**Background**

Private pool owners want the pool cleaned without a hose or a hand brush. We need a corded, tracked robotic pool cleaner that drives itself over the floor and walls, collects the dirt it finds, and is lifted out by hand afterwards. We plan to make 20,000 a year.

**Goals**

- Clean the floor, walls and waterline of a 12 x 6 m pool, 1.5 m deep on average, in a 2 h cycle. It changes its own heading.
- Move 15 m³/h of water, and hold back particles of 0.15 mm and larger.
- Hold at least 2.5 litres of debris, up to 1 kg wet. The owner empties it from above, without tools.
- Drain within 15 s of being lifted out.

**Constraints**

- It stows in a box 500 x 450 x 320 mm inside, and weighs at most 8.5 kg dry, without cable and supply.
- One hand lifts it out of the water, with at least 25 mm of finger room. The lifting point takes 200 N upward.
- It runs from our poolside supply: 29 V DC, 4.1 A, rated at 120 W. The cable is our 18 m two-core floating cable, 6.5 mm in diameter. A 100 N pull on it must not reach the electrical connection.
- IP68, down to 4 m of water, chlorinated or salt, up to 35 °C, with long spells in the sun.
- A 12 mm test finger must not reach the turning pump from any opening, nor with the debris container out.
- Wear parts and the cable connection can be reached with a screwdriver.
- Factory cost: 180 euros at most, without cable and supply.

## Design

### What the pool and the supply ask for

The pool has 72 m² of floor and 54 m² of wall. A 291 mm brush at 10 m/min sweeps 350 m² in two hours, so each spot is passed 2.8 times on average. That sets the travel speed.

The supply gives 29 x 4.1 = 119 W. The pump takes 24 V x 3.2 A = 77 W and the drive 24 W, together 101 W.

The load cases are:

- climbing a wall;
- a blocked track at the drive's 3 N·m peak;
- 0.4 bar of water on the dry space;
- a lift by the handle: 7.5 kg of robot plus 12 litres of trapped water is about 190 N, which agrees with the 200 N asked for.

### Main choices

| Question | Taken | Alternative | Why it loses |
|---|---|---|---|
| Drive and steering | One drive for both tracks; the pump's jet is turned to a side outlet to steer | A drive motor per track | It steers more surely, but needs a sealed shaft on each side. A box with snouts both ways can't be lowered between the tub's walls, so it becomes two boxes |
| Shaft to the far track | The tail brush itself | A separate cross shaft | Another shaft and two bearings, against the cost aim |
| Dry space | One box for three motors and the board | Each motor in its own can | Three housings and sealed leads between them |
| Debris | Basket under a top lid | Bag behind a bottom door | The owner must turn a wet 7.5 kg robot over |

### Holding a wall, yet turning on the floor

The top jet gives 3.9 kg/s x 1.9 m/s x cos 19.5° = 7 N on paper. I count on 6 N.

Two rubber skirts ring the intake and end 7 mm above the tread. About 2.9 l/s enters through 3,900 mm². Contracted to 0.65, it runs at 1.15 m/s and leaves 0.65 kPa of suction. Over 206 x 74 mm that is 10 N. Folding the brush flaps costs an estimated 2.5 N.

On a wall, 13.5 N therefore presses the tracks on. Foam high up and two steel weights low down trim the flooded robot to about 6 N heavy and upright, at less mass than ballast alone. The jet leans toward the nose, so it also pushes the robot 6 x tan 19.5° = 2 N tailward. Climbing tail first needs a grip coefficient of (6 - 2)/13.5 = 0.3; nose first it needs 0.6.

A side jet pushes with about 9 N, while weight, suction and the jet's upward tilt press with 16.5 N. The robot slides round only if the grip is below about 0.55. So it should climb tail first, and even then the window is limited. That comes with the single drive and stays open: if wet tile, liner or concrete grips the tread outside 0.3 to 0.55, the tread must change or each track needs its own motor.

### From pinion to both tracks

The gear motor gives 1.5 N·m at 110 rpm. A 12-tooth pinion drives a 54-tooth ring gear inside the tail wheel, so the wheel turns at 24.4 rpm. Its 40 track teeth at 10.25 mm pitch make 10 m/min.

A second pinion low in the ring gear turns the brush at 110 rpm, and a third at the brush's far end drives the other wheel. With an estimated 0.5 N·m for the brush, 1.0 x 4.5 / 0.065 = 69 N is left at the tracks. Climbing under water takes 8 N at most; the surplus is for friction and grit.

At 3 N·m, each pinion tooth carries 3 / 0.012 = 250 N. If the far track is blocked, drive and brush pinions push the near wheel the same way from nearly opposite sides: about 500 N on its stub. It acts 10 mm from the stub's root, where a 24.6 mm tube with a 20 mm bore sees about 6 MPa. Eleven ribs spread this into the side frame. The brush's 48 x 44 mm core sees only 0.5 MPa in torsion.

Each track is moulded 0.8 mm small all round, 0.5% short, and starts taut without a tensioner. TPU relaxes, and swells in warm water; if the track slackens in a test, it must be moulded shorter.

### A pump at its motor's limit

The pump stands upright behind the basket. A 70 mm three-bladed impeller runs at 2,800 rpm in a shroud, with about 1 mm at its tips. I estimate 14 m³/h against 8 kPa for 0.185 N·m. The seal adds 0.025 N·m, which uses the motor's whole 0.21 N·m.

Reaching 15 m³/h by speed would take 77 x (15/14)³ = 95 W. With the drive that is all of the supply, so more speed is no way out. Instead, intake, mesh area, drum window and duct must grow until 15 m³/h, all of it through the basket, takes no more than 8 x 14/15 = 7.5 kPa, with the impeller's pitch matched to it; the grilles stay, as wider outlets would weaken the jets.

A drum with one window turns above the impeller and faces the lid's channel or either side outlet. Its gear motor gives 0.35 N·m through 58:15, about 1.2 N·m after losses. If the full 8 kPa pressed the drum against its roof, friction would take 42 N x 0.3 x 0.027 m = 0.34 N·m.

Thirty-six vanes, at most 5 mm apart, guard the inlet. The test finger's tip is rounded to 4 mm thick and widens at 37°, so it goes in 3.2 mm; the blades are 3.7 mm from the vanes, behind the shroud's lip. Between vanes 11 mm apart it would go in 12 mm, far enough to touch them. The closer vanes cost about 0.2 kPa, or 1% of the flow. Panes 11 mm high guard the drum's window: there the tip goes in 12 mm, and the blades are 21 mm away.

### Keeping the motors dry

Water presses the cover on to its box, so depth helps the joint. A 3 mm O-ring in a 2.25 mm groove is squeezed by a quarter, under 16 screws. The three shafts have twin-lip seals rated for 5 bar. The drive shaft runs in a 6801 ball bearing beside its seal, and its far end is steadied by the motor.

### Basket and handle

The basket is about 199 x 119 mm inside and 153 mm deep: 3.6 litres, or roughly 3.3 after panels and door. Four panels carry 100 micron mesh. A door in its floor lets the dirt out.

The handle is hollow and screwed to the shell by four 4.2 mm screws. The pull acts 17 mm behind the rear pair, so the handle levers on the front edge of its feet, and each rear screw carries about 200 x 46/29/2 = 160 N. A hollow in the tail cover gives the fingers 30 mm.

### Materials and processes at 20,000 a year

| Pieces | Material | Process | What it asks of the shape |
|---|---|---|---|
| Tub, side frames, lid liner | ABS | Injection moulding | Ribs, not thick walls; draft |
| Shell, lid, tail cover, handle, grilles, side panels | ASA, for the sun | Injection moulding | Polished faces; slides at snaps |
| Wheels, pinions, drum | Acetal, which hardly swells in water | Injection moulding | Cored hubs |
| Wheel and roller bushes | HDPE | Injection moulding | Tapered bores |
| Tracks; brush mats | TPU; TPE | Injection moulding | Closed loop; radial jaws |
| Roller cores; their ends | PVC | Sawn extruded tube; injection moulding | Constant section with keys |
| Motor box, cover, impeller, shroud | PP-GF30 | Injection moulding | Bearing seat bored afterwards |
| Duct and its floor | PP | Injection moulding, then welding | Tongues along the side arms |
| Basket, door, filter frames | PP | Injection moulding, over cut mesh for the frames | Slides for the windows |
| Skirts and flaps | EPDM | Pressed rubber | Knobs that strip out |
| Shafts | Stainless 316 | Turning, milling, grinding | Stepped diameters |
| Trim weights | Stainless 316 | Sawn bar | A plain block, no tool |

Motors, bearing, seals, O-rings, socket, plug, grommet and screws are bought. Brushed motors keep the electronics cheap.

### Cable and leads

The cable enters through a slit grommet, is gripped by four pairs of teeth, loops, and ends in a moulded-on M16 plug. The leads to the cover are long enough to plug while it is held 110 mm above the box.

If the drive reaches its 2 A limit, drive and pump would ask for 125 W. The controller then turns the pump down.

### Building and opening it

1. Fit skirts, flaps and side frames to the tub.
2. Close the motor unit, lower it beside its place, and slide its snout through the tub's wall.
3. Fit plug, clamp, duct and basket, then the shell with handle and lid.
4. Fit side grilles and tail cover.
5. Add rollers, pinions, wheels, tracks and side panels.

For service, tail cover, side grilles and duct come off from outside. The drum then lifts out, and impeller, clamp and plug can be reached. Wheels and brushes are reached behind the side panels.

### Check against the brief

- **Cycle, floor, walls and waterline:** to be tested; 2.8 passes on paper, and climbing needs a grip of 0.3 tail first, 0.6 nose first. At the waterline each 0.1 litre lifted out adds 1 N to the climb; the grip for that has to be worked out.
- **Heading:** to be tested first; it needs a grip below about 0.55.
- **15 m³/h:** missed, at an estimated 14. The motor has no torque in reserve.
- **0.15 mm particles:** the 100 micron mesh meets it for water through the basket. An estimated quarter of the flow enters by the body's seams and is not filtered, so the whole misses it. The seams need rubber seals, and then a test, also of the air's way out and in: 0.6 litres left inside would float the robot, and too little let in would slow the draining. All the water then enters under the skirts, whose gap must grow to keep the suction at 10 N.
- **Debris:** volume met, about 3.3 litres against 2.5; emptied from above without tools. Carrying 1 kg is to be tested.
- **Draining:** to be tested. 1,900 mm² of slots pass about 1.6 l/s at first, but the flow falls with the level, so 12 litres take about 2 x 12/1.6 = 15 s, with no margin. The tub needs more slots.
- **Stowing:** met, 443 x 400 x 288 mm with unbent flaps, in 500 x 450 x 320 mm.
- **Mass:** met, 7.5 kg of 8.5 kg.
- **Finger room:** met, 30 mm against 25 mm.
- **200 N lift and 100 N cable pull:** to be tested.
- **Supply:** not shown. With the drive at its full rating and the steering motor's 7 W it is 108 W of 119 W, plus the cable's loss. If the cable measures over 11 / 4.1² = 0.65 ohm, the pump must be turned down while steering; the peak depends on the controller.
- **IP68 at 4 m, and 35 °C, pool water and sun:** to be tested. The pump motor leaves 77 - 62 = 15 W of heat in the closed box, so its temperature must be calculated first.
- **Test finger:** to be tested. On paper its tip stops 0.5 mm short of the blades at the inlet's vanes, and 9 mm short at the drum's window.
- **Service:** to be tested. The screws need only a screwdriver, except the two set screws on the motors' shafts, which must become slotted ones. But the square barbs of side grilles and side panels must be sprung free; they need sloped backs or a slot for the blade.
- **180 euros:** not costed; bought parts, mouldings and assembly must be priced before release. The single drive, the brush as cross shaft, brushed motors and moulded pieces serve it.

The model that follows still has the unsealed seams, the tighter water path, too few drain slots and the square barbs. I won't release it until all four are settled, because they change the moulds.

design.py (build123d, millimetres) builds the pieces and their assembly, and ends with product, the parts list, where each made piece names the folder of its shop programs. Its other words: bodies: what moves as one, the first standing still; joins: how the copies of a body hold; joints: a tree, each at 0 in the pose drawn; after: joints that move first; holds_by: the pair that keeps a setting, or hand, or load; flexible: thin and springy; stops: copies that meet at the end of a range; couples: gears, screws, belts and cables; rolls: how it runs on the floor; cables: drawn only; order: each copy with the way it comes from, and how far; show: about six seconds of the product at work; comes_out: pulls right out; along: threaded on before the wire is fixed; limbs: a latch, tab or flap that bends as part of its piece; yearly: how many are made in a year; spec: the ratings, loads, sizes and flows of such a product; drives: what moves each axis; tools: tool points with their payload. Part 1 of 3:

FILE: design.py
"""Corded, tracked pool-cleaning robot. x across, y along travel (nose at -y, handle at +y), z up; heights are given from the tread of the tracks."""
import math
from functools import cache

from build123d import *


# Mouldings
WALL = 2.6
DRAFT = 0.7
SMALL, MIDDLE, LARGE = 2.9, 3.5, 4.2  # thread-forming screws
PILOT = {SMALL: 2.3, MIDDLE: 2.8, LARGE: 3.3}
CLEAR = {SMALL: 3.3, MIDDLE: 4, LARGE: 4.7}
BOSS = {SMALL: 6.3, MIDDLE: 7.4, LARGE: 8.8}

# Tracks and wheels
PITCH = 10.25  # of the track's inner teeth; every second one has a cross rib outside
NOSE_TEETH, TAIL_TEETH, TRACK_TEETH = 20, 40, 94
NOSE_R, TAIL_R = NOSE_TEETH * PITCH / math.tau, TAIL_TEETH * PITCH / math.tau
BELT, TREAD, COG = 2.5, 3.1, 3.5  # thickness of the belt, height of its ribs and of its teeth
TRACK_X, TRACK_W, BEVEL = 164, 35, 5.5
TRACK_STRETCH = 0.8  # the track is moulded and drawn so much smaller all round than it lies on its wheels, which keeps it taut
TRACK_FLARE = 3  # beyond its teeth its inside widens by this angle, to run clear of the side panel
WEDGE = 0.1  # half the angle between the two runs, in radians
for _ in range(9):
    RUN = (TRACK_TEETH * PITCH - math.pi * (NOSE_R + TAIL_R)) / 2 - WEDGE * (TAIL_R - NOSE_R)
    WEDGE = math.atan((TAIL_R - NOSE_R) / RUN)
SPAN = RUN / math.cos(WEDGE)
NOSE = (-174, NOSE_R + BELT / 2 + TREAD)  # y, z of the axles
TAIL = (NOSE[0] + RUN, TAIL_R + BELT / 2 + TREAD)
WHEEL_W, COG_END, WEB = 23.5, 22.8, 2.5  # toothed width of a wheel and of the track, and a wheel's web
HUB_D, STUB_D, STUB_END = 30, 24.6, 190.4  # the tail wheel's bush, and the stub that it sits on
AXLE_D, KEY_AF, KEY_Z, KEY_END = 18, 14.4, -12.3, -25  # a roller's axle and its hexagon, from the track's inner edge
EYE_D = 23  # a roller bush's seat

# Ring gear and pinions
MODULE, PINION_TEETH, RING_TEETH, SHIFT = 2, 12, 54, 0.4
PINION_W, BACKLASH = 16, 0.16
MESH = MODULE * (RING_TEETH - PINION_TEETH) / 2
DRIVE_ANGLE, BRUSH_ANGLE = 110, -math.degrees(math.asin((TAIL[1] - NOSE[1]) / MESH))
DRIVE, BRUSH = [(TAIL[0] + MESH * math.cos(math.radians(a)), TAIL[1] + MESH * math.sin(math.radians(a))) for a in (DRIVE_ANGLE, BRUSH_ANGLE)]

# Rollers
CORE_D, CORE_BORE, ROLLER_L = 48, 44, 300
CORE_KEY = (1.8, 2.4)  # height and width of its three keys
MAT_D, FIN_R, FIN_L, FINS, FIN_PHASE = 52.4, 46, 291, 14, 8.5
FLAP, MIDDLE_FLAP, SLIT = 27.5, 18, 1.2
FLAP_T = (1.3, 0.8)  # at the root and at the tip
MAT_BORE = CORE_D - 1  # before it is stretched
MAT_SLOTS = (21, 77, 104, 144)
HOOD_R = FIN_R + 2.5
FOLD = 8.9  # the flaps, 45 Shore A, reach so far below the tracks; 2.5 N of the 22 N that hold the robot down (weight 6, jet 6, suction 10) fold them, but they are drawn straight

# Side frames and panels; places are along and across the line of the axles
FRAME_X, FRAME_H, FRAME_R = 152, 10.4, (29.5, 62.5)
PANEL_X, PANEL_RIM, PANEL_R = 200, 5.5, (30.6, 63.2)
POSTS = [(100, 20), (100, -20), (228, 31), (228, -31)]
POST_D, SOCKET_X, PANEL_HOOK = 9, 178, (165, 35)
TRIM = (80, 45, 6)  # flat bar; with the floats it leaves the flooded robot 6 N heavy in water, and upright
POCKET, POCKET_AT, POCKET_H, POCKET_SCREW = (TRIM[0] + 1, TRIM[1] + 1), 164, TRIM[2] + 2.7, 45.5
FRAME_SCREWS = [(-96, 42), (72, 44), (80, 92), (110, 58), (144, 89)]  # y, z
SPOKES, SPOKE_R, SPOKE_T = (20, 60, 100, 140, 160, 180), 100, 1.9  # ribs that brace the tail wheel's stub: their angles each side of the line, reach and thickness
SHELF_Y, SHELF_Z = -141, 71

# Shell: its plan at SHELL_Z as x, y and corner radius, from nose to tail; it leans in by LEAN
SHELL_PLAN = ((0, -183, 380), (125, -156, 47), (137, 0, 600), (136, 144, 42), (0, 187, 300))
SHELL_Z, LEAN = 250, 18
RIM_Y, RIM_Z, RIM_FALL = -169, 249.5, 0.046  # the top rim, which falls toward the tail
HEM = ((-260, 189.5), (36, 120), (140, 142), (260, 142))  # y, z of the lower edge
RIM_W, DECK_DROP = 6.5, 6
NOTCH_W, NOTCH_Z, NOTCH_LOW = 127, 227, 219
TONGUE_W, TONGUE_Z = 124, 229.5
RECESS_Y = -157.5
BAY = [(NOTCH_W / 2, -119), (117, -119), (117, 20), (128.5, 26), (128.5, 107), (82, 107), (74, 124), (46, 131.5), (0, 135)]  # the opening in the deck, through which basket and duct lift out
HINGE, LID_OPEN = (-164, 242), 110
STRAP_X, STRAP_W, STRAP_SEAT, STRAP_FOOT, STRAP_SCREWS = 67, 7, 231, 220, (-146, -124)
CHIN_X, CHIN_Z, CHIN_T = 62.5, 215, 3.4  # the wall of the liner that shuts the notch from behind
CHIN_RIBS, CHIN_PITCH, CHIN_RIB_Z = 18, 6, 225
HEM_GAP, SEAM_GAP = 0.3, 0.25  # water drawn in here misses the filter, so they are narrow
PORT_Y, PORT_Z, PORT_DEPTH = 65, 202, 10  # middle of a side outlet, and how deep its grille lies
BEZEL = [(-37, 27), (43, 20), (38, -31), (-37, -9)]  # its corners, nose side first
DUCT_END, SLEEVE_LAP, SLEEVE_GAP = 35, 4, 0.5  # how deep the duct ends behind a side outlet, and how the grille's sleeve sits in it
FLOAT_X, FLOAT_Z, FLOAT_PINS = 127, 230, (-62, -8)

# Lid and tail cover: y, crown, half width of the flat and of the foot, and how bell-shaped the section is
DOME = [(-200, 246, 28, 62, 2), (-172, 259.5, 29, 64, 2), (-147, 270, 32, 68, 2), (-122, 278.5, 30, 74, 2), (-100, 277.5, 26, 82, 2), (-60, 275, 18, 96, 2),
        (-20, 276, 14, 112, 2), (20, 277.5, 14, 124, 2), (62, 278, 14, 132, 1.7), (100, 276.5, 14, 139, 1.15), (120, 267, 12, 139, 1.15), (140, 248, 10, 140, 1.15), (160, 233, 10, 140, 1.15)]
SKIN = 2.9  # measured upright
SEAM, SEAM_R = [(38, 102), (66, 45), (150, 100)], 6  # between lid and tail cover
BEAD = (2.5, 0.8)  # width and height, along the tail cover's edge
COVER_END = ((120, 113), (0, 139))
COVER_SCREW, CABLE_AT, CABLE_SEAT, GROMMET_D = (95, 114), (-64, 116), 243, 18
OUTLET, OUTLET_AT, OUTLET_TILT, OUTLET_DEPTH = (82, 52), (0, -144.5, 270), 19.5, 7
OUTLET_KEY = 6.5  # a tab at the back of the outlet, which locates its grille
CELL, BAR = 13.7, 1.3  # honeycomb: across a cell's flats, and between cells
LINER_Z, LINER_END, TOWER_Z = 195, 26.5, 232
LINER_SCREWS = [(x, y) for x in (-78, 78) for y in (-85, 5)]
CHANNEL = [(56, -186), (56, -112), (36.4, 5), (36.4, 45)]  # middle of its wall, which laps over the duct's mouth
RAMP = ((-190, 254), (-113, LINER_Z))
FLOOR_END, SWING_R = 31.4, 203  # where the channel's floor ends, and how far the duct keeps from the hinge
CATCH_Y, CATCH_Z, LIP_Z, CATCH_PLAY = 103.5, 246, 272, 0.4
CATCH_SCREWS = [(x, CATCH_Y + 5.5) for x in (-17, 17)]

# Handle
HANDLE_FRONT, HANDLE_BACK, HANDLE_Z = ((120, 116), (0, 142)), ((120, 149), (0, 181)), 228
HANDLE_ARCH = ((119, HANDLE_Z), (85, 275), (0, 279))
HANDLE_SCREWS = [(s * x, y) for s in (-1, 1) for x, y in ((98, 136), (94, 149))]
HAND_SLOPE, HAND_ROOF, HAND_GAP = 25, (110, 285), 30  # the underside of the bar, and the room that the fingers have
WELL_Y, WELL_W = 118, 84  # front and width of the hollow under the bar
VENT, VENT_Y = (8, 3), 164  # the hollow bar floods and drains through these slots

# Tub: its plan at the floor; the nose wall leans out, the others have draft only
TUB_PLAN = ((0, -135.5, 1500), (146, -131.5, 25), (146, 168, 22), (0, 186, 500))
FLOOR_Z, TUB_WALL, NOSE_LEAN = 16, 2.8, 8.5
RIB_PITCH, RIB_Z, RIB_H = 7.2, 76, 1.7
COVE = ((-260, 31), (-110, 30), (-20, 24), (36, 9), (260, 9))  # y, height of the curl under the shell
SHELL_SCREWS = [(s * x, y) for s in (-1, 1) for x, y in ((126, -158), (35, 193), (80, 184))]
BASKET_Y = -42
INTAKE, COLLAR_Z = (150, 25), 31
SKIRT_Y, SKIRT_X, SKIRT_GAP = (-74, -10), 102, 7  # the two skirts ring the intake, and hold 0.65 kPa of suction under it
SKIRT_KNOBS = [(x, 0) for x in (-96, -48, 0, 48, 96)] + [(x, 24) for x in (-SKIRT_X, SKIRT_X)]
GUIDE_AT, GUIDE_H, GUIDE_LEAD, GUIDE_GAP = (66, 25), 60, 14, 0.8  # the fins that lead the basket on to the collar
DRAIN_X, DRAIN_Y, DRAIN_KNOB_Y, DRAIN_KNOBS = 50, -99, -113, (-32, 0, 32)
KNOB_HOLE = 4.4

# Basket
BASKET, BASKET_CORNER, BASKET_Z, BASKET_TOP, BASKET_WALL, BASKET_LEAN = (206, 126), 10, 31, LINER_Z - 0.3, 2.4, 1
LEDGE_Z, LEDGE, BASKET_OUT = 184.5, 3, 380
BAIL_GAP, BAIL_T, BAIL_W = LEDGE - BASKET_WALL - 0.35, 3.4, 9  # how far the bail stands outside the lower wall, its web and its flange
BAIL_PLAY = 0.7  # under the head of each of its pins
WINDOW_W, WINDOW_H, WINDOW_Z, PANEL_LAP, MESH_T = (168, 88), 122, 113, 4, 0.5
BAIL_Z, LUG_X, DOOR_PIN, DOOR_Z, CHIMNEY_Z, DOOR_OPEN = 188, 99, (-65, 35), 28.6, 44, 100
LIP_T, LIP_H, LIP_PLAY, LIP_LEAD = 2, 12, 0.3, 1  # the door's lip, inside the basket's wall
LIP_SWING = 1.2  # its front stands so much further in, to swing past the wall's foot
KEEPER_H, FRONT_KEEPER, REAR_KEEPER, KEEPER_X = 6, 176, 36, 32  # the door's ribs outside the long walls: height, lengths, and the middle of each rear one
LATCH_Z, FLAP_KNOBS = 48.5, [(x, -11.3) for x in (-64, -32, 0, 32, 64)]
PIN_D = 3

# Motor unit
BOX_X, BOX_Y, BOX_R, BOX_Z, BOX_TOP, BOX_WALL, FLANGE = (-100, 135), (42, 161), 12, 85, 144, 3, 9
SUMP_X, SUMP_Y, SUMP_Z = (-37.5, 85), (48.5, 124.5), 30
BOX_FEET = [(x, y) for x in (-20, 67) for y in (64, 108)]
FLANGE_T, SCREW_OUT = 4.4, 5.1
BOX_SCREWS = [*((x, y) for x in BOX_X for y in BOX_Y), *((x, y) for x in (-53, -6, 41, 88) for y in (BOX_Y[0] - SCREW_OUT, BOX_Y[1] + SCREW_OUT)),
              *((x, y) for x in (BOX_X[0] - SCREW_OUT, BOX_X[1] + SCREW_OUT) for y in (80, 116))]
COVER_TOP, BOSS_TOP = BOX_TOP + BOX_WALL, 157
GASKET, GROOVE, GROOVE_OUT = 3, (4, 2.25), 0.2  # an O-ring 215 x 3, squeezed by a quarter; its groove, and how far outside the wall's face that runs
BULKHEAD_X, SNOUT_D, SNOUT_END, BEARING_X, BEARING_D, BEARING_W = 110, 27.6, 162, 149, 21, 5
SLEEVE_X, SLEEVE_D, SHOULDER, SHAFT_D, SHAFT_FLATS, SHAFT_SEAT = 115, 16, (14, 2), 12, 9.5, 11
PUMP_Y, PUMP_BOLTS, PUMP_CAP, PUMP_SHOULDER, PUMP_SHAFT_TOP, PUMP_BOSS_TOP = 88, 36, 11, 164, 186, 158.5
IMPELLER_D, BLADE_Z, BLADE_SWEEP = 70, 168, 96  # about 14 m3/h against 8 kPa, for 0.185 N m at 2800 rpm; the seal takes 0.025 N m
BLADE_ROOT, BLADE_TIP = (16, 1.7, 3), (6.5, 0.9, 1.6)  # a twisted blade's rise, and its thickness at the edges and in the middle, measured upright
SHROUD_Z, SHROUD_TOP, DUCT_Z, DUCT_TOP, DUCT_WALL = 165, 186, 196, 238, 2.2
MOUTH, ARM_FRONT, ARM_BACK = 32, (108, 31.2), (68, 103)  # half the width of the duct's front mouth, and the knees of a side arm's walls
ROOF_FALL, FLOOR_FALL = ((68, 0), (200, -58)), ((68, 0), (117, -29), (200, -29))  # x, and how far a side arm has fallen
COLUMNS = [(x, PUMP_Y + y) for x in (-41, 41) for y in (-35, 35)]
DRUM_MODULE, DRUM_TEETH, STEER_TEETH, STEER_ANGLE, DRUM_R, DRUM_FACE = 1.5, 58, 15, -15, 41, 6.8
HOME_R, HOME_ANGLE = 37, 189  # the stop against which the diverter finds its zero, just past its range
DRUM_H = DUCT_TOP - DUCT_WALL - 0.5 - SHROUD_TOP
STEER_MESH = DRUM_MODULE * (DRUM_TEETH + STEER_TEETH) / 2
STEER = (STEER_MESH * math.cos(math.radians(STEER_ANGLE)), PUMP_Y + STEER_MESH * math.sin(math.radians(STEER_ANGLE)))
STEER_Z, STEER_SLEEVE, STEER_TOP, BUSH_Z = 122, 129, 193, 184.5
STEER_PLACE = Location((*STEER, STEER_Z), (0, 0, STEER_ANGLE + 90))
STEER_EARS = [(22, -19), (-22, 5)]  # from the steering motor's shaft
BOARD, BOARD_AT = (54, 104), (-67, 101.5, 96)
BOARD_HOLES = [(x, y) for x in (-22.5, 22.5) for y in (-47, 47)]
BOARD_PLUGS = {"supply": (-5, 44), "drive": (20, 31), "pump": (20, 8), "steering": (20, -30)}
PACKET, PACKET_AT = (16, 44), (97, 80)  # the desiccant, as it lies squeezed in its pocket
SOCKET_AT, SOCKET_D, SOCKET_FLAT, PLUG_Z, PLUG_BEND, PLUG_ARM = (-72, 143), 16, 7, COVER_TOP + 5, 20, 27
CLAMP_AT, CLAMP_SPAN, CABLE_D = (-72, 80, 158), 18, 6.5
CLAMP_TEETH, CLAMP_PITCH, CLAMP_GAP = 4, 5, 5  # pairs of teeth that bite the cable's sheath; they hold 100 N


def tan(degrees):
    return math.tan(math.radians(degrees))


def polar(radius, degrees):
    return radius * math.cos(math.radians(degrees)), radius * math.sin(math.radians(degrees))


def between(table, x):
    """Straight-line reading of a table of (x, value)."""
    (x0, v0), (x1, v1) = next((pair for pair in zip(table, table[1:]) if x <= pair[1][0]), table[-2:])
    return v0 + (v1 - v0) * (x - x0) / (x1 - x0)


def mirrored(half):
    """A closed outline from its +x half."""
    return [*half, *((-p[0], *p[1:]) for p in reversed(half) if p[0])]


class Post(BasePartObject):
    """A round post or core that narrows from d by its draft; a negative height hangs down."""

    def __init__(self, d, height, draft=DRAFT, mode=Mode.ADD):
        plane = Plane.XY if height > 0 else Plane.XY.reverse()
        end = d / 2 - abs(height) * tan(draft)
        super().__init__(Solid.make_cone(d / 2, end, abs(height), plane) if draft else Solid.make_cylinder(d / 2, abs(height), plane), mode=mode)


class Pilot(Post):
    """The cored hole for a thread-forming screw, from its mouth."""

    def __init__(self, screw, depth, mode=Mode.SUBTRACT):
        super().__init__(PILOT[screw], depth, 0.6, mode)


def oblong(width, length, radius, z):
    wire = Wire.make_rect(width, length)
    return (wire.fillet_2d(radius, wire.vertices()) if radius > 0 else wire).moved(Pos(0, 0, z))


class Pad(BasePartObject):
    """A block or rib with rounded corners that narrows by its draft; a negative height hangs down."""

    def __init__(self, width, length, height, radius=0, draft=DRAFT, mode=Mode.ADD):
        less = abs(height) * tan(draft)
        ends = oblong(width, length, radius, 0), oblong(width - 2 * less, length - 2 * less, radius and max(radius - less, 0.2), height)
        super().__init__(Solid.make_loft(ends, ruled=True), mode=mode)


class Turned(BasePartObject):
    """A profile of (radius, z), revolved about z."""

    def __init__(self, *profile, mode=Mode.ADD):
        super().__init__(Solid.revolve(Face(Wire.make_polygon([(r, 0, z) for r, z in profile])), 360, Axis.Z), mode=mode)


class Hook(BasePartObject):
    """A snap arm along z with its barb toward +x; the barb's face is at z = reach."""

    def __init__(self, width, thick, reach, barb=0.8, nose=2.6, lean=0.6, mode=Mode.ADD):
        less = reach * tan(0.6)
        end = reach + nose
        rows = [(0, -thick - less, reach * tan(lean), width / 2 + less), (reach, -thick, 0, width / 2)], [(reach, -thick, barb, width / 2), (reach + 0.6, 0.01 - thick, barb, width / 2 - 0.01), (end, 0.1 - thick, -thick / 2, width / 2 - 0.1)]
        arm, head = (Solid.make_loft([Wire.make_polygon([(a, -w, z), (b, -w, z), (b, w, z), (a, w, z)]) for z, a, b, w in part], ruled=True) for part in rows)
        super().__init__(arm.fuse(head), mode=mode)


def across(points, half_width=300):
    """A profile of (y, z), run across the robot."""
    return Solid.extrude(Face(Wire.make_polygon([(-half_width, y, z) for y, z in points])), (2 * half_width, 0, 0))


def upright(points, z0, z1):
    """An outline of (x, y), run from z0 to z1."""
    return Solid.extrude(Face(Wire.make_polygon([(x, y, z0) for x, y in points])), (0, 0, z1 - z0))


def gear(module, teeth, shift, thinner, tip, root, z):
    """The outline of an involute gear at height z, with a tooth on +x."""
    pitch = module * teeth / 2
    base = pitch * math.cos(math.radians(20))

    def involute(r):
        angle = math.acos(min(base / r, 1))
        return math.tan(angle) - angle

    def flank(r, middle, side):
        half = (math.pi * module / 2 + 2 * shift * module * tan(20) - thinner) / (2 * pitch) + involute(pitch) - involute(r)
        return Vector(*polar(r, middle + side * math.degrees(half)), z)

    edges = []
    for k in range(teeth):
        middle = 360 * k / teeth
        up, down = ([flank(r, middle, side) for r in (root, (root + 1.2 * tip) / 2.2, tip)] for side in (-1, 1))
        edges += [Edge.make_three_point_arc(*up), Edge.make_line(up[2], down[2]), Edge.make_three_point_arc(*down[::-1]), Edge.make_line(down[0], flank(root, middle + 360 / teeth, -1))]
    return Wire(edges)


def honeycomb(columns, rows):
    """The middles of the cells of a grille."""
    step = CELL + BAR
    return [(i * step * math.sqrt(3) / 2, (j + i % 2 / 2) * step) for i in range(-columns, columns + 1) for j in range(-rows - i % 2, rows + 1)]


# The outer body, from which shell, lid and tail cover are cut
@cache
def corners(plan):
    """Centre, radius, first and last direction of each rounded corner of a plan."""
    points, arcs = mirrored(plan), []
    for before, (x, y, radius), after in zip(points[-1:] + points, points, points[1:] + points):
        start = math.atan2(y - before[1], x - before[0]) - math.pi / 2
        turn = (math.atan2(after[1] - y, after[0] - x) - math.pi / 2 - start) % math.tau
        dx, dy = polar(radius / math.cos(turn / 2), math.degrees(start + turn / 2))
        arcs.append(((x - dx, y - dy), radius, math.degrees(start), math.degrees(start + turn)))
    return arcs


def plan_wire(plan, grown, z):
    arcs = [[Vector(centre) + Vector(*polar(radius + grown, a), z) for a in (first, (first + last) / 2, last)] for centre, radius, first, last in corners(plan)]
    return Wire([e for a, b in zip(arcs, arcs[1:] + arcs) for e in (Edge.make_three_point_arc(*a), Edge.make_line(a[2], b[0]))])


def outside(plan, x, y):
    """How far a point lies outside a plan."""
    distances = []
    for (cx, cy), radius, first, last in corners(plan):
        past = (math.degrees(math.atan2(y - cy, x - cx)) - first) % 360
        distances.append(math.hypot(x - cx, y - cy) * (1 if past <= last - first else math.cos(math.radians(past))) - radius)
    return max(distances)


def flare(z):
    return (SHELL_Z - z) * tan(LEAN)


def rim(y):
    return RIM_Z - RIM_FALL * (y - RIM_Y)


@cache
def hull(inset=0):
    return Solid.make_loft([plan_wire(SHELL_PLAN, flare(z) - inset / math.cos(math.radians(LEAN)), z) for z in (100, 290)], ruled=True)


def under_rim(drop=0):
    return across([(-300, 50), (300, 50), (300, rim(300) - drop), (-300, rim(-300) - drop)])


def under_hem(lift=0):
    return across([(HEM[-1][0], 0), (HEM[0][0], 0), *((y, z + lift) for y, z in HEM)])


@cache
def recess(inset=0):
    """The plan of the recess that lid and tail cover lie in."""
    rim_plan = tuple((x + flare(rim(y)) * (x > 0), y, r) for x, y, r in SHELL_PLAN)
    (x, y), (_, end) = COVER_END
    with BuildSketch() as plan:
        add(Face(plan_wire(rim_plan, -RIM_W - inset, 0)))
        with BuildLine():
            radius = (x * x + (end - y) ** 2) / (2 * (end - y))
            arc = CenterArc((0, end - radius), radius - inset, 55, 70)
            Polyline(arc @ 1, ((arc @ 1).X, RECESS_Y + inset), ((arc @ 0).X, RECESS_Y + inset), arc @ 0)
        make_face(mode=Mode.INTERSECT)
    return plan.face()


def recess_body(inset, z0, z1, draft=0):
    """The recess's plan from z0 to z1; it narrows upward by draft."""
    ends = recess(inset).outer_wire().moved(Pos(0, 0, z0)), recess(inset + (z1 - z0) * tan(draft)).outer_wire().moved(Pos(0, 0, z1))
    return Solid.make_loft(ends, ruled=True) if draft else Solid.extrude(Face(ends[0]), (0, 0, z1 - z0))


def dome_z(x, y):
    """Height of the top of lid and tail cover."""
    crown, flat, foot, power = (sum(between([(row[0], row[k]) for row in DOME], y + step) for step in range(-9, 10, 3)) / 7 for k in range(1, 5))
    out = min(max((abs(x) - flat) / (foot - flat), 0), 1)
    return rim(y) + 0.3 + max(crown - rim(y), 0) * (1 - out * out) ** power


@cache
def dome(drop=0):
    if drop:
        return dome().moved(Pos(0, 0, -drop))
    rows = [Wire([Edge.make_spline([(x, y, dome_z(x, y)) for x in range(-140, 141, 10)], parameters=list(range(29)))]) for y in range(-192, 153, 12)]
    return Solid.extrude(Shell.make_loft(rows).face(), (0, 0, -110))


def lid_side(gap):
    """All that lies on the lid's side of the seam, gap short of it."""
    half = [*((x - gap * 0.7, y - gap) for x, y in SEAM), (SEAM[-1][0], -220)]
    outline = Wire.make_polygon([(x, y, 150) for x, y in mirrored(half)])
    return Solid.extrude(Face(outline.fillet_2d(SEAM_R + gap, outline.vertices().sort_by(Axis.Y)[2:4])), (0, 0, 150))


def hand_roof(y):
    return HAND_ROOF[1] - (y - HAND_ROOF[0]) * tan(HAND_SLOPE)


@cache
def hand_well(grown):
    """The hollow in tail cover and shell through which the fingers curl round the handle's bar"""
    def corner(y, z):
        return [(side * (WELL_W / 2 + grown + (z - HANDLE_Z) * tan(6)), y, z) for side in (-1, 1)]

    drop, front = (HAND_GAP + grown) / math.cos(math.radians(HAND_SLOPE)), WELL_Y - grown
    profile = [corner(front - 3, 290), corner(front + 2, hand_roof(front + 2) - drop), corner(200, hand_roof(200) - drop), corner(200, 290)]
    well = Solid.make_loft([Wire.make_polygon(points) for points in zip(*profile)], ruled=True)
    return well.fillet(10 + grown, [edge for edge in well.edges() if edge.center().Z < 289 and edge.center().Y < 199])


OUTLET_PLANE = Plane(OUTLET_AT, x_dir=(1, 0, 0), z_dir=(0, *polar(1, 90 + OUTLET_TILT)))
FLANK = corners(SHELL_PLAN)[3][2]  # the way that the flat of the flank faces
PORT_X = 200 - (outside(SHELL_PLAN, 200, PORT_Y) - flare(PORT_Z)) / math.cos(math.radians(FLANK))
PORT_PLANE = Plane((PORT_X, PORT_Y, PORT_Z), x_dir=(*polar(1, FLANK + 90), 0), z_dir=(*polar(1, FLANK), tan(LEAN)))
LEFT_PORT = Plane((-PORT_X, PORT_Y, PORT_Z), x_dir=(*polar(1, 270 - FLANK), 0), z_dir=(*polar(1, 180 - FLANK), tan(LEAN)))


def bezel(inset, z):
    """The outline of a side outlet."""
    with BuildSketch() as outline:
        Polygon(*BEZEL[::-1], align=None)
        offset(amount=-inset, kind=Kind.INTERSECTION)
        fillet(outline.vertices(), max(10 - inset * 0.6, 2))
    return outline.wire().moved(Pos(0, 0, z))


def port_window():
    return Solid.make_loft([PORT_PLANE * bezel(2.8, z) for z in (-WALL - 1, 1)], ruled=True)


def shell_seat(y):
    """Where a boss of the shell stands on the tub."""
    return round(between(HEM, y) + 9)


def under_ramp(half_width):
    """What lies under the middle of the liner's ramp, down to the foot of the chin."""
    ramp = [(y, z + 1.2) for y, z in RAMP]
    end = between([(z, y) for y, z in ramp[::-1]], CHIN_Z)
    return across([(-200, CHIN_Z), (end, CHIN_Z), (-200, between(ramp, -200))], half_width)


def chin(half_width):
    return (hull(WALL + 0.3) & under_ramp(half_width)) - hull(WALL + 0.3 + CHIN_T)


def make_shell():
    with BuildPart() as room:
        add(hull(WALL))
        add(under_rim(WALL), mode=Mode.INTERSECT)
        add([recess_body(-2.2, 215, 260, -2) - under_rim(DECK_DROP + WALL), hand_well(WALL)], mode=Mode.SUBTRACT)
    with BuildPart() as bosses:
        for x, y in SHELL_SCREWS:  # they grow out of the leaning wall, each tied to it by a web
            way = max(range(0, 360, 5), key=lambda a: outside(SHELL_PLAN, x + polar(5, a)[0], y + polar(5, a)[1]))
            with Locations(Location((x, y, shell_seat(y)), (0, 0, way))):
                Post(BOSS[MIDDLE] - 0.4, 52, -DRAFT)
                with Locations((10, 0)):
                    Pad(16, 1.6, 45, draft=-DRAFT)
        add(hull(WALL / 2), mode=Mode.INTERSECT)
    with BuildPart() as pilots:
        with Locations(*((x, y, shell_seat(y)) for x, y in SHELL_SCREWS)):
            Pilot(MIDDLE, 24, Mode.ADD)
        add(hull(WALL + 0.3), mode=Mode.INTERSECT)
    with BuildPart() as ribs:  # they tie the hinges to the nose wall
        for side in (-1, 1):
            with Locations((side * (STRAP_X + 5), -153, STRAP_FOOT + 1)):
                Pad(1.6, 64, 28, draft=-DRAFT)
            with Locations(*((side * (STRAP_X + 3.5), y, STRAP_SEAT + 1) for y in STRAP_SCREWS)):
                Pad(3, 1.6, 9, draft=-DRAFT)
        add(hull(WALL / 2), mode=Mode.INTERSECT)
        add(under_rim(WALL / 2), mode=Mode.INTERSECT)
    with BuildPart() as stops:  # the open lid's chin stops under these
        with Locations(*((side * 61.7, -142.3, 240) for side in (-1, 1))):
            Pad(7.4, 9.6, 5.7)
        add(chin(NOTCH_W / 2).rotate(Axis((0, *HINGE), (1, 0, 0)), LID_OPEN), mode=Mode.SUBTRACT)
    with BuildPart() as shell:
        add(hull())
        add(under_rim(), mode=Mode.INTERSECT)
        fillet(shell.faces().sort_by(Axis.Z)[-1].edges(), 2)
        add(under_hem(), mode=Mode.SUBTRACT)
        add(room.part, mode=Mode.SUBTRACT)
        add(ribs.part)
        add(recess_body(0, 222, 260, -2) - under_rim(DECK_DROP), mode=Mode.SUBTRACT)
        add(bosses.part)
        add(pilots.part, mode=Mode.SUBTRACT)
        add([upright(mirrored(BAY), 215, 260), hand_well(0)], mode=Mode.SUBTRACT)
        with BuildSketch(Plane.XZ.offset(100)):  # the notch for the lid's tongue, with its curved lower edge
            with BuildLine():
                smile = ThreePointArc((-NOTCH_W / 2, NOTCH_Z), (0, NOTCH_LOW), (NOTCH_W / 2, NOTCH_Z))
                Polyline(smile @ 1, (NOTCH_W / 2 + 0.4, 260), (-NOTCH_W / 2 - 0.4, 260), smile @ 0)
            make_face()
        extrude(amount=100, mode=Mode.SUBTRACT)
        add([port_window(), port_window().mirror(Plane.YZ)], mode=Mode.SUBTRACT)
        add(stops.part)
        for side in (-1, 1):
            x, y = COVER_SCREW
            with Locations((side * x, y, rim(y) - DECK_DROP - 1)):
                Post(BOSS[MIDDLE], -10)
                Cylinder(PILOT[MIDDLE] / 2, 24, mode=Mode.SUBTRACT)
            for y in STRAP_SCREWS:
                with Locations((side * STRAP_X, y, rim(y) - DECK_DROP - 1)):
                    Post(BOSS[SMALL], STRAP_SEAT - (rim(y) - DECK_DROP - 1))
                    Cylinder(PILOT[SMALL] / 2, 30, mode=Mode.SUBTRACT)
            with Locations(*((side * FLOAT_X, y, rim(y) - DECK_DROP - 1) for y in FLOAT_PINS)):
                Pad(2.4, 12, -32, 1)
        for x, y in HANDLE_SCREWS:
            with Locations((x, y, handle_seat(y))):
                Post(9.5, 2, 0)
                Cylinder(CLEAR[LARGE] / 2, 12, mode=Mode.SUBTRACT)
    return shell.part


def handle_seat(y):
    return round(rim(y) - WALL - 0.4, 1)


def funnel(grown):
    """The recess round the top outlet."""
    width, length = OUTLET
    rows = [(width + 2 * (z * 0.85 + grown), length + 2 * (z * 0.85 + grown), 12 + z * 0.55 + grown, z) for z in (-OUTLET_DEPTH - (0 if grown else 3), 8)]
    return Solid.make_loft([OUTLET_PLANE * oblong(*row) for row in rows], ruled=True)


def tongue_zone(half_width, z0):
    return Solid.make_box(2 * half_width, 60, 70, Plane((-half_width, -210, z0)))


def make_lid():
    with BuildPart() as room:
        add(hull(WALL))
        add(dome(SKIN), mode=Mode.INTERSECT)
        add(funnel(3.2), mode=Mode.SUBTRACT)
    with BuildPart() as under:
        add(recess_body(0.9, 222, 250, DRAFT))  # skirts that rest on the deck and shut the gap round the lid
        add(across([(-152.8, 220), (74, 220), (75, 255), (-153.4, 255)]), mode=Mode.INTERSECT)
        add([recess_body(3.2, 222, 250, -DRAFT) & across([(-151.6, 220), (90, 220), (90, 255), (-151, 255)]), tongue_zone(NOTCH_W / 2 + 0.7, 220)], mode=Mode.SUBTRACT)
        add(under_rim(DECK_DROP), mode=Mode.SUBTRACT)
        with Locations(*((x, y, TOWER_Z) for x, y in LINER_SCREWS)):
            Post(BOSS[MIDDLE] - 0.6, 35, -DRAFT)
        with Locations((0, CHANNEL[-1][1] - 3.5, DUCT_TOP + 0.5)):  # closes the channel over the duct's roof
            Pad(2 * CHANNEL[-1][0] - 2.4, 1.3, 42, draft=-0.55)
        add(dome(SKIN / 2), mode=Mode.INTERSECT)
    with BuildPart() as pilots:
        with Locations(*((x, y, TOWER_Z) for x, y in LINER_SCREWS)):
            Pilot(MIDDLE, 24, Mode.ADD)
        add(dome(SKIN - 0.3), mode=Mode.INTERSECT)
    with BuildPart() as lid:
        add(recess_body(0.7, TONGUE_Z + 1, 285) & lid_side(SEAM_GAP))
        with BuildSketch(Plane.YZ):  # relief for the swing past the rim
            with Locations(HINGE):
                Circle(10.2)
        extrude(amount=120, both=True, mode=Mode.SUBTRACT)
        add(hull() & tongue_zone(TONGUE_W / 2, TONGUE_Z))
        add(dome(), mode=Mode.INTERSECT)
        add(room.part, mode=Mode.SUBTRACT)
        add(funnel(0), mode=Mode.SUBTRACT)
        with Locations(OUTLET_PLANE.location * Pos(0, OUTLET[1] / 2 - OUTLET_DEPTH * 0.85 + 0.7, -OUTLET_DEPTH)):
            Pad(OUTLET_KEY, 5, 2.2, draft=25)
        add(under.part)
        add(pilots.part, mode=Mode.SUBTRACT)
        with Locations((0, SEAM[0][1] - 4.4, LIP_Z - 2.4)):  # a sunk lip for the catch
            Pad(29.5, 8, 4.4, draft=-DRAFT)
            with Locations((0, 2.5, 2.4)):
                Pad(24.8, 8, 8, draft=-DRAFT, mode=Mode.SUBTRACT)
    return lid.part


def make_tail_cover():
    x, y = COVER_SCREW
    wells = [(side * x, y, rim(y) - DECK_DROP + 0.3) for side in (-1, 1)]
    seats = [(*place, CATCH_Z + 2.2) for place in CATCH_SCREWS]
    with BuildPart() as room:
        add(recess_body(2.6, 220, 285, 1.2))
        add(dome(SKIN), mode=Mode.INTERSECT)
        add(hand_well(WALL), mode=Mode.SUBTRACT)
        with Locations(*wells):
            Post(11.6, 50, -1, mode=Mode.SUBTRACT)
        with Locations(*seats):  # the catch is screwed to these from below
            Post(BOSS[SMALL] - 0.4, 30, -DRAFT, mode=Mode.SUBTRACT)
        with Locations((*CABLE_AT, CABLE_SEAT - 1.5)):
            Post(GROMMET_D + 11, 40, -1, mode=Mode.SUBTRACT)
    with BuildPart() as bead:
        (x0, y0), (x1, y1) = SEAM[:2]
        add(upright([(x0 - 1, y0), (x1 - 1, y1), (x1 + BEAD[0], y1 + 1), (x0 + BEAD[0], y0 + 1)], 250, 285))
        add(dome(-BEAD[1]), mode=Mode.INTERSECT)
        add(dome(1), mode=Mode.SUBTRACT)
    with BuildPart() as cover:
        add(recess_body(0.2, 220, 285, 1.2))
        add(dome(), mode=Mode.INTERSECT)
        add([room.part, hand_well(0)], mode=Mode.SUBTRACT)
        add([bead.part, bead.part.mirror(Plane.YZ)])
        add([under_rim(DECK_DROP), lid_side(-SEAM_GAP)], mode=Mode.SUBTRACT)
        with Locations(*wells):
            Cylinder(CLEAR[MIDDLE] / 2, 10, mode=Mode.SUBTRACT)
            with Locations((0, 0, 2.2)):
                Post(7.6, 50, -1, mode=Mode.SUBTRACT)
        with Locations(*seats):
            Pilot(SMALL, 20)
        with Locations((*CABLE_AT, CABLE_SEAT)):  # seat of the cable's grommet; the hole passes the plug on the cable's far end
            Post(GROMMET_D + 6.5, 40, -1, mode=Mode.SUBTRACT)
            Cylinder(GROMMET_D / 2, 10, mode=Mode.SUBTRACT)
        with Locations((0, CATCH_Y, 275)):
            Box(26, 16, 20, mode=Mode.SUBTRACT)
    return cover.part


def make_top_grille():
    width, length = (v - 2 * OUTLET_DEPTH * 0.85 for v in OUTLET)
    with BuildPart() as cells:
        with BuildSketch():
            with Locations(*honeycomb(3, 2)):
                RegularPolygon(CELL / 2, 6, major_radius=False)
            RectangleRounded(width - 3.6, length - 3.6, 6.5, mode=Mode.INTERSECT)
        extrude(amount=4, both=True)
    with BuildPart() as grille:
        Pad(width + 6, length + 3, -2, 9, 0)  # flange, caught between lid and liner
        Pad(width - 0.4, length - 0.4, 0.9, 8, 0)
        with Locations((0, length / 2 + 0.7)):
            Pad(OUTLET_KEY + 0.4, 5.4, 1, draft=0, mode=Mode.SUBTRACT)
        add([cell for cell in cells.solids() if cell.volume > 60], mode=Mode.SUBTRACT)
    return grille.part


def make_side_grille(side=1):
    end = -DUCT_END - SLEEVE_LAP
    with BuildPart() as cells:
        with BuildSketch(Plane.XY.offset(-PORT_DEPTH)):
            with Locations(*honeycomb(3, 2)):
                RegularPolygon(CELL / 2, 6, major_radius=False)
            add(Face(bezel(7.2, 0)), mode=Mode.INTERSECT)
        extrude(amount=4, both=True)
    with BuildPart() as grille:
        add(Solid.make_loft([bezel(0, 0), bezel(0, 0.7), bezel(0.9, 1.6)], ruled=True))
        add(Solid.make_loft([bezel(3, 0), bezel(3, -2.9), bezel(4.8, -PORT_DEPTH), bezel(5.1, end + 1.2), bezel(5.8, end)], ruled=True))  # its sleeve reaches into the duct
        add([Solid.make_loft([bezel(4.3, 1.6), bezel(6.5, 1.6 - PORT_DEPTH)], ruled=True), Solid.make_loft([bezel(7.1, -PORT_DEPTH), bezel(6.8, end)], ruled=True)], mode=Mode.SUBTRACT)
        add([cell for cell in cells.solids() if cell.volume > 60], mode=Mode.SUBTRACT)
        for barb in port_barbs():  # they snap behind the shell's wall
            with BuildSketch(Plane(barb * Plane.XZ.location)):
                Polygon((-1.5, -WALL - 0.1), (-2.6, -WALL - 4), (0.8, -WALL - 0.7), (0.8, -WALL - 0.1), align=None)
            extrude(amount=5, both=True)
        if side < 0:
            mirror(about=Plane.YZ, mode=Mode.REPLACE)
    return grille.part


def port_barbs():
    """On the nose and tail edges of a side outlet, +x facing out."""
    places = []
    for a, b in ((BEZEL[3], BEZEL[0]), (BEZEL[1], BEZEL[2])):
        out = math.degrees(math.atan2(b[1] - a[1], b[0] - a[0])) + 90
        places.append(Location((Vector(a) + Vector(b)) / 2, (0, 0, out)) * Pos(-3, 0, 0))
    return places


def make_left_grille():
    return make_side_grille(-1)


@cache
def handle_body(inset):
    """The handle's outside, before the hand's opening is cut."""
    def plan(z):
        front, back = ([Vector(s * x, y + way * (inset + (z - HANDLE_Z) * tan(lean)), z) for s, (x, y) in zip((-1, 1, 1), (*arc, arc[0]))] for arc, way, lean in ((HANDLE_FRONT, 1, 9), (HANDLE_BACK, -1, 1.5)))
        return Wire([Edge.make_three_point_arc(*front), Edge.make_line(front[2], back[2]), Edge.make_three_point_arc(*back[::-1]), Edge.make_line(back[0], front[0])])

    foot, shoulder, top = HANDLE_ARCH
    with BuildPart() as body:
        with BuildSketch(Plane.XZ) as arch:
            with BuildLine():
                bar = ThreePointArc((inset - shoulder[0], shoulder[1] - inset), (0, top[1] - inset), (shoulder[0] - inset, shoulder[1] - inset))
                Polyline(bar @ 1, (foot[0] - inset * 1.3, foot[1]), (inset * 1.3 - foot[0], foot[1]), bar @ 0)
            make_face()
            fillet(arch.vertices().sort_by(Axis.Y)[2:], 24 - inset)
        extrude(amount=-200)
        add(Solid.make_loft([plan(HANDLE_Z - 1), plan(285)], ruled=True), mode=Mode.INTERSECT)
        fillet([e for e in body.edges() if e.center().Z > HANDLE_Z + 5 and abs(e.tangent_at(0.5).Y) < 0.9], 5 - inset)
    return body.part


def hand_room(grown):
    """The opening under the handle's bar, lower toward the tail."""
    sections = []
    for y, top in ((y, hand_roof(y)) for y in (110, 190)):
        wire = Wire.make_polygon([(s * (x + grown), y, z) for s, x, z in ((-1, 85, 220), (1, 85, 220), (1, 76, top + grown), (-1, 76, top + grown))])
        sections.append(wire.fillet_2d(11 + grown, wire.vertices().sort_by(Axis.Z)[2:]))
    return Solid.make_loft(sections, ruled=True)


def make_handle():
    with BuildPart() as ribs:
        with Locations(*((x, y, HANDLE_Z) for x, y in HANDLE_SCREWS)):
            Post(BOSS[LARGE] - 0.6, 50, -DRAFT)
        with Locations(*((x, 160, 255) for x in (-60, -20, 20, 60))):
            Pad(1.3, 60, 25, draft=-DRAFT)
        add(handle_body(1.2), mode=Mode.INTERSECT)
        add(hand_room(2.3), mode=Mode.SUBTRACT)
    with BuildPart() as pilots:
        with Locations(*((x, y, HANDLE_Z) for x, y in HANDLE_SCREWS)):
            Pilot(LARGE, 30, Mode.ADD)
        add(handle_body(3), mode=Mode.INTERSECT)
    with BuildPart() as handle:
        add(handle_body(0))
        add([handle_body(WALL), hand_room(0)], mode=Mode.SUBTRACT)
        add(ribs.part)
        add([pilots.part, under_rim()], mode=Mode.SUBTRACT)
        with Locations((0, VENT_Y, HANDLE_ARCH[2][1] + 1)):
            Pad(*VENT, -5, 1.2, mode=Mode.SUBTRACT)
    return handle.part


def make_handle_grip():
    with BuildPart() as grip:
        add(hand_room(2.2))
        add([hand_room(0), under_rim()], mode=Mode.SUBTRACT)
        add(handle_body(WALL + 0.2), mode=Mode.INTERSECT)
        with Locations((0, VENT_Y, hand_roof(VENT_Y) + 4)):
            Pad(*VENT, -6, 1.2, mode=Mode.SUBTRACT)
    return grip.part


# Tub
def tub_wall(foot, way, z, inset=0):
    """A point of the tub's wall over a point of its plan, where the wall faces that way."""
    lean = tan(DRAFT) + (tan(NOSE_LEAN) - tan(DRAFT)) * max(-way.Y, 0) ** 2
    return foot + way * ((z - FLOOR_Z) * lean - inset) + Vector(0, 0, z)


@cache
def tub_cove(foot, way, inset=0):
    """Start, corner and end of the curl from the tub's wall out to the shell's hem."""
    (x, y, _), (dx, dy, _), reach = foot, way, 0
    for _ in range(14):
        z = between(HEM, y + reach * dy) + 1.2
        reach += flare(z) - (WALL + HEM_GAP) / math.cos(math.radians(LEAN)) - outside(SHELL_PLAN, x + reach * dx, y + reach * dy)
    edge = foot + way * reach
    corner = between(HEM, tub_wall(foot, way, z).Y) + 0.2
    return tub_wall(foot, way, corner - between(COVE, foot.Y), inset), tub_wall(foot, way, corner + inset, inset), edge - way * inset * tan(LEAN) + Vector(0, 0, z + inset)


@cache
def tub_stretches():
    """The tub's plan in stretches, each a list of points with the way that they face."""
    arcs, stretches = corners(TUB_PLAN), []
    for (centre, radius, first, last), after in zip(arcs, arcs[1:] + arcs):
        ways = [Vector(*polar(1, first + (last - first) * k / 8)) for k in range(9)]
        stretches.append([(Vector(centre) + way * radius, way) for way in ways])
        a, b = Vector(centre) + ways[-1] * radius, Vector(after[0]) + ways[-1] * after[1]
        kink = [Vector(a.X, y) for y, _ in HEM[1:3][::round(ways[-1].X)]] if abs(a.Y - b.Y) > 100 else []
        for p, q in zip([a, *kink], [*kink, b]):
            stretches.append([(p + (q - p) * k / 8, ways[-1]) for k in range(9)])
    return stretches


def tub_ring(point):
    """A closed line round the tub, through point(foot, way) at each place."""
    return Wire([Edge.make_spline([point(*place) for place in stretch], parameters=list(range(9))) for stretch in tub_stretches()])


def curl(points, t):
    return points[0] * (1 - t) ** 2 + points[1] * 2 * t * (1 - t) + points[2] * t * t


@cache
def tub_body(inset=0):
    """The tub's walls alone, filled."""
    return Solid.make_loft([tub_ring(lambda foot, way: tub_wall(foot, way, z, inset)) for z in (FLOOR_Z + inset, 110)], ruled=True)


def hood(axle, radius):
    """The room round a roller, open downward."""
    y, z = axle
    with BuildPart() as room:
        with BuildSketch(Plane.YZ):
            with BuildLine():
                arc = CenterArc(axle, radius, 3, 174)
                Polyline(arc @ 1, ((arc @ 1).X - (z + 2) * tan(3), 0), ((arc @ 0).X + (z + 2) * tan(3), 0), arc @ 0)
            make_face()
        extrude(amount=170, both=True)
    return room.part


def tub_rib(foot, way):
    """One rib, in the upright plane square to the wall; it dies out under the hem."""
    side, cove, back = Vector(-way.Y, way.X), tub_cove(foot, way), tub_cove(foot, way, 1.5)
    start, up = tub_wall(foot, way, RIB_Z), Vector(0, 0, 1)
    tip, tail = curl(cove, 0.96), curl(back, 0.96)

    def section(shift, h):
        front = [start + way * (0.6 * h if h > 0 else h), cove[0] + way * h, cove[1] + way * h - up * h, tip + up * 0.4]
        rear = [tail, back[1], back[0], start - way * 1.5]
        edges = [Edge.make_line(*front[:2]), Edge.make_bezier(*front[1:]), Edge.make_line(front[3], tail), Edge.make_bezier(*rear[:3]), Edge.make_line(*rear[2:]), Edge.make_line(rear[3], front[0])]
        return Wire(edges).moved(Pos(side * shift))

    return Solid.make_loft([section(-1.6, -0.6), section(-0.6, RIB_H), section(0.6, RIB_H), section(1.6, -0.6)], ruled=True)


def tub_ribs():
    line, ribs = plan_wire(TUB_PLAN, 0, 0), []
    first = line.param_at_point(Vector(0, TUB_PLAN[0][1] + outside(TUB_PLAN, 0, TUB_PLAN[0][1])))
    for k in range(60):
        at = first + (k + 0.5) * RIB_PITCH / line.length
        foot, tangent = line.position_at(at), line.tangent_at(at)
        if foot.Y > HEM[1][0] - 12:
            break
        ribs.append(tub_rib(foot, Vector(tangent.Y, -tangent.X)))
    return ribs + [rib.mirror(Plane.YZ) for rib in ribs]


def tub_side(z):
    return TUB_PLAN[1][0] + (z - FLOOR_Z) * tan(DRAFT)


def cove_rings(inset):
    return [tub_ring(lambda foot, way: curl(tub_cove(foot, way, inset), k / 6)) for k in range(7)]


def tub_seats():
    """The seats of the shell's screws, which stand on the curl."""
    middle = Shell.make_loft(cove_rings(TUB_WALL / 2))
    posts = [Solid.make_cone(5.7, 5.7 + 22 * tan(1), 22, Plane((x, y, shell_seat(y)), z_dir=(0, 0, -1))) for x, y in SHELL_SCREWS]
    return [post.split(middle, Keep.ALL).sort_by(Axis.Z)[-1] for post in posts]


def basket_guides():
    """Two fins on each side of the basket, which lean away from it at the top"""
    (x, y), inside = GUIDE_AT, FLOOR_Z + TUB_WALL
    rows = [(0, -0.5, GUIDE_LEAD + 4), (BASKET_Z + 12 - inside, 0, GUIDE_LEAD + 3.7), (GUIDE_H, GUIDE_LEAD, GUIDE_LEAD + 3.3)]
    fin = Solid.make_loft([oblong(far - near, 1.6 + 2 * (GUIDE_H - z) * tan(0.55), 0, z).moved(Pos((near + far) / 2, 0)) for z, near, far in rows], ruled=True)
    sides = ((0, basket_half(BASKET_Z, 0), y), (90, basket_half(BASKET_Z, 1), x), (180, basket_half(BASKET_Z, 0), y), (270, -DOOR_PIN[0], x))
    return [Location((0, BASKET_Y, inside), (0, 0, turn)) * Pos(reach + GUIDE_GAP + 0.25, s * along) * fin for turn, reach, along in sides for s in (-1, 1)]


def make_tub():
    faces, edges = [], []
    for inset in (0, TUB_WALL):
        floor = tub_ring(lambda foot, way: tub_wall(foot, way, FLOOR_Z + inset, inset))
        cove = cove_rings(inset)
        faces += [Face(floor), *Shell.make_loft([floor, cove[0]], ruled=True).faces(), *Shell.make_loft(cove).faces()]
        edges.append(cove[-1])
    inside = FLOOR_Z + TUB_WALL
    with BuildPart() as raised:
        with Locations((0, BASKET_Y, inside)):
            Pad(INTAKE[0] + 5, INTAKE[1] + 5, COLLAR_Z - inside, 4, 1)
        chamfer(raised.edges().group_by(Axis.Z)[-1], 1.2)
        add(basket_guides())
        with Locations((0, BASKET_Y, inside)):  # the basket's lugs stand on these
            with GridLocations(2 * LUG_X + 7.2, -2 * DOOR_PIN[0] - 8, 2, 2):
                Pad(9, 2.4, BASKET_Z - inside, 0.8)
    with BuildPart() as openings:
        with BuildSketch(Plane.XY.offset(FLOOR_Z)):
            with Locations((-DRAIN_X, DRAIN_Y), (DRAIN_X, DRAIN_Y)):
                with GridLocations(18, 9, 5, 2):
                    RectangleRounded(15, 6.5, 1)
            with Locations(*((x, at + s * y) for x, y in SKIRT_KNOBS for at, s in zip(SKIRT_Y, (1, -1))), *((s * DRAIN_X + x, DRAIN_KNOB_Y) for s in (-1, 1) for x in DRAIN_KNOBS), *BOX_FEET):
                Circle(KNOB_HOLE / 2)
        extrude(amount=TUB_WALL)
        with Locations((0, BASKET_Y, FLOOR_Z)):
            Pad(INTAKE[0] + 0.5, INTAKE[1] + 0.5, COLLAR_Z - FLOOR_Z, 2, 1)
        with BuildSketch(Plane.YZ):
            with Locations(*FRAME_SCREWS):
                Circle(CLEAR[LARGE] / 2)
        extrude(amount=150, both=True)
        with BuildSketch(Plane.YZ):
            with Locations(DRIVE):
                Circle(SNOUT_D / 2 + 0.2)
        extrude(amount=150)
    with BuildPart() as tub:
        add(Solid(Shell(faces + list(Shell.make_loft(edges, ruled=True).faces()))).fix())
        add([*raised.solids(), *tub_seats(), *(hood(axle, HOOD_R + TUB_WALL) & tub_body(TUB_WALL / 2) for axle in (NOSE, BRUSH))])
        add([*openings.solids(), hood(NOSE, HOOD_R), hood(BRUSH, HOOD_R)], mode=Mode.SUBTRACT)
        add(tub_ribs())
        with Locations(*((x, y, shell_seat(y) - 2.5) for x, y in SHELL_SCREWS)):
            Turned((0, 3), (CLEAR[MIDDLE] / 2, 3), (CLEAR[MIDDLE] / 2, 0), (3.7, 0), (4.3, -35), (0, -35), mode=Mode.SUBTRACT)
    return tub.part


# Running gear: each piece lies along z, which points away from the robot; x runs from nose axle to tail axle
def teardrop(nose, tail, z):
    """The outline round two circles on the nose and tail axles."""
    touch, far = 90 + math.degrees(math.asin((tail - nose) / SPAN)), Vector(SPAN, 0, 0)
    small, large = [Vector(*polar(nose, a), z) for a in (touch, 180, -touch)], [far + Vector(*polar(tail, a), z) for a in (-touch, 0, touch)]
    return Wire([Edge.make_three_point_arc(*small), Edge.make_line(small[2], large[0]), Edge.make_three_point_arc(*large), Edge.make_line(large[2], small[0])])


def drop_body(radii, rows):
    """A teardrop through rows of (how much larger, z)."""
    return Solid.make_loft([teardrop(radii[0] + more, radii[1] + more, z) for more, z in rows], ruled=True)

def on_track(along, out, z):
    """A point that far along the track's pitch line from the nose's tip, and that far outside it, before the track is stretched."""
    half, wrap = TRACK_TEETH * PITCH / 2, NOSE_R * (math.pi / 2 - WEDGE)
    along = (along + half) % (2 * half) - half
    run = min(max(abs(along) - wrap, 0), RUN)
    facing = math.pi - min(abs(along), wrap) / NOSE_R - max(abs(along) - wrap - RUN, 0) / TAIL_R
    x, y = polar(NOSE_R + (TAIL_R - NOSE_R) * run / RUN + out - TRACK_STRETCH, math.degrees(facing))
    return Vector(x + SPAN * run / RUN, math.copysign(y, along), z)


def track_tread(less, z):
    """The outline of the track's outside, with its ribs."""
    land, top, edges = BELT / 2 - less, BELT / 2 + TREAD - less, []
    for k in range(1, TRACK_TEETH, 2):
        rib = [(-4.4, land), (-2.3 + less, land + 0.75), (-1.3 + less, top - 0.7), (0, top), (1.3 - less, top - 0.7), (2.3 - less, land + 0.75), (4.4, land), (PITCH, land), (2 * PITCH - 4.4, land)]
        p = [on_track(k * PITCH + along, out, z) for along, out in rib]
        edges += [Edge.make_three_point_arc(*p[i:i + 3]) for i in (0, 2, 4)]
        edges.append(Edge.make_line(p[6], p[8]) if (p[6] + p[8] - p[7] * 2).length < 0.02 else Edge.make_three_point_arc(*p[6:]))
    return Wire(edges)


def track_tooth(k, less, z):
    return Wire.make_polygon([on_track(k * PITCH + side * (half - less), out, z) for side, half, out in ((-1, 3.2, -0.6), (-1, 2, less - BELT / 2 - COG), (1, 2, less - BELT / 2 - COG), (1, 3.2, -0.6))])


def make_track():
    top, radii = BELT / 2 + TREAD, (NOSE_R - TRACK_STRETCH, TAIL_R - TRACK_STRETCH)
    rows = [(abs(z - COG_END) * tan(0.6), z) for z in (0, COG_END, TRACK_W)]
    inside = [*rows[:2], ((TRACK_W - COG_END) * tan(TRACK_FLARE), TRACK_W)]
    with BuildPart() as track:
        add(Solid.make_loft([track_tread(*row) for row in rows], ruled=True))
        add(drop_body(radii, [(0.5, 0), (top + 0.5, BEVEL), (top + 0.5, TRACK_W - BEVEL), (0.3, TRACK_W)]), mode=Mode.INTERSECT)
        add(drop_body(radii, [(less - BELT / 2, z) for less, z in inside]), mode=Mode.SUBTRACT)
        add([Solid.make_loft([track_tooth(k, rows[0][0], 0.5), track_tooth(k, *rows[1])], ruled=True) for k in range(TRACK_TEETH)])
    return track.part


def sprocket(teeth):
    """The toothed rim of a track wheel, filled, with the flange that guides the track; a gap lies on +x."""
    tip = teeth * PITCH / math.tau - BELT / 2 - 0.02
    root = tip - COG - 0.8

    def outline(z):
        less, step = (WHEEL_W - z) * tan(0.6), 360 / teeth
        lug = [(root - less, 2.5 + less), (tip - less, 3.4 + less)]
        half = [(r, math.degrees(gap / r)) for r, gap in lug]
        return Wire.make_polygon([(*polar(r, k * step + a), z) for k in range(teeth) for r, a in (*half, *((r, step - a) for r, a in half[::-1]))])

    return Solid.make_loft([outline(0), outline(WHEEL_W)], ruled=True) + Solid.make_cylinder(tip, WEB, Plane.XY.offset(WHEEL_W))


def axle_keys(grown, z0, z1):
    """The hexagon that joins an axle to a roller; it narrows toward the roller."""
    with BuildSketch() as hexagon:
        RegularPolygon(KEY_AF / 2 + grown, 6, major_radius=False)
    return Solid.extrude_taper(hexagon.face().moved(Pos(0, 0, z1)), (0, 0, z0 - z1), 0.6)


def axle(top):
    """A roller's axle with its shoulder, and the well in it down to the screw."""
    with BuildPart() as solid:
        Turned((0, KEY_Z), (AXLE_D / 2 - 0.6, KEY_Z), (AXLE_D / 2 - 0.12, KEY_Z + 0.5), (AXLE_D / 2, 0), (10.2, 0), (10.2 + top * tan(0.6), top), (0, top))
        add(axle_keys(0, KEY_END, KEY_Z))
    with BuildPart() as well:
        floor = KEY_END + 2.5
        Turned((0, KEY_END), (CLEAR[LARGE] / 2, KEY_END), (CLEAR[LARGE] / 2, floor), (4.5, floor), (4.7, KEY_Z + 1), (6.3, KEY_Z + 3), (6.45, 1.2), (7.9, 2.6), (8.3, 30), (0, 30))
    return solid.part, well.part


def make_nose_wheel():
    solid, well = axle(WHEEL_W)
    with BuildPart() as wheel:
        add(sprocket(NOSE_TEETH))
        Turned((0, 0), (NOSE_R - 7.8, 0), (NOSE_R - 8.1, WHEEL_W), (0, WHEEL_W), mode=Mode.SUBTRACT)
        add(solid)
        with PolarLocations(17.9, 5, 18):
            with Locations((0, 0, WHEEL_W)):
                Pad(16.4, 1.7, -14)
        with PolarLocations(16.5, 10):
            Cylinder(2.5, 60, mode=Mode.SUBTRACT)
        add(well, mode=Mode.SUBTRACT)
    return wheel.part


def make_tail_wheel():
    root, tip, face = (*(MODULE * (RING_TEETH / 2 + SHIFT + more) for more in (1.25, -1)), WHEEL_W + WEB)
    with BuildPart() as hollows:
        with BuildSketch(Plane.XY.offset(WHEEL_W)) as plan:
            Circle(tip - 4)
            Circle(25, mode=Mode.SUBTRACT)
            Rectangle(120, 17, mode=Mode.SUBTRACT)
            Rectangle(17, 120, mode=Mode.SUBTRACT)
            fillet(plan.vertices(), 4)
        extrude(amount=WEB)
        with PolarLocations(root - 0.5, RING_TEETH, 180 / RING_TEETH):  # each tooth is cored
            with Locations((0, 0, face)):
                Post(2.5, 3 - face, 0.6)
    with BuildPart() as wheel:
        add(sprocket(TAIL_TEETH))
        gaps = [gear(MODULE, RING_TEETH, SHIFT, -BACKLASH + 2 * z * tan(0.55), root - z * tan(0.55), tip - z * tan(0.55), z) for z in (0, WHEEL_W)]
        add([Solid.make_loft(gaps, ruled=True), *hollows.solids()], mode=Mode.SUBTRACT)
        with Locations((0, 0, WHEEL_W)):
            Post(HUB_D + 5.6, 2 - WHEEL_W)
            with PolarLocations(35, 4):
                with Locations((0, -6.5), (0, 6.5)):
                    Pad(39, 1.6, PINION_W + 2 - WHEEL_W)
        Turned((0, 0), (HUB_D / 2 + 0.9, 2), (HUB_D / 2 + 0.22, 2.7), (HUB_D / 2 + 0.22 - (face - 2.7) * tan(0.6), face), (0, face), mode=Mode.SUBTRACT)
    return wheel.part


def pinion_body():
    tip, root = (MODULE * (PINION_TEETH / 2 + SHIFT + more) for more in (0.9, -1.25))
    ends = [gear(MODULE, PINION_TEETH, SHIFT, BACKLASH + 2 * z * tan(0.55), tip - z * tan(0.55), root + 0.3 - z * tan(0.55), z) for z in (0, PINION_W)]
    return Solid.make_loft(ends, ruled=True)


def make_brush_pinion():
    solid, well = axle(0.1)
    with BuildPart() as pinion:
        add([pinion_body(), solid])
        add(well, mode=Mode.SUBTRACT)
    return pinion.part
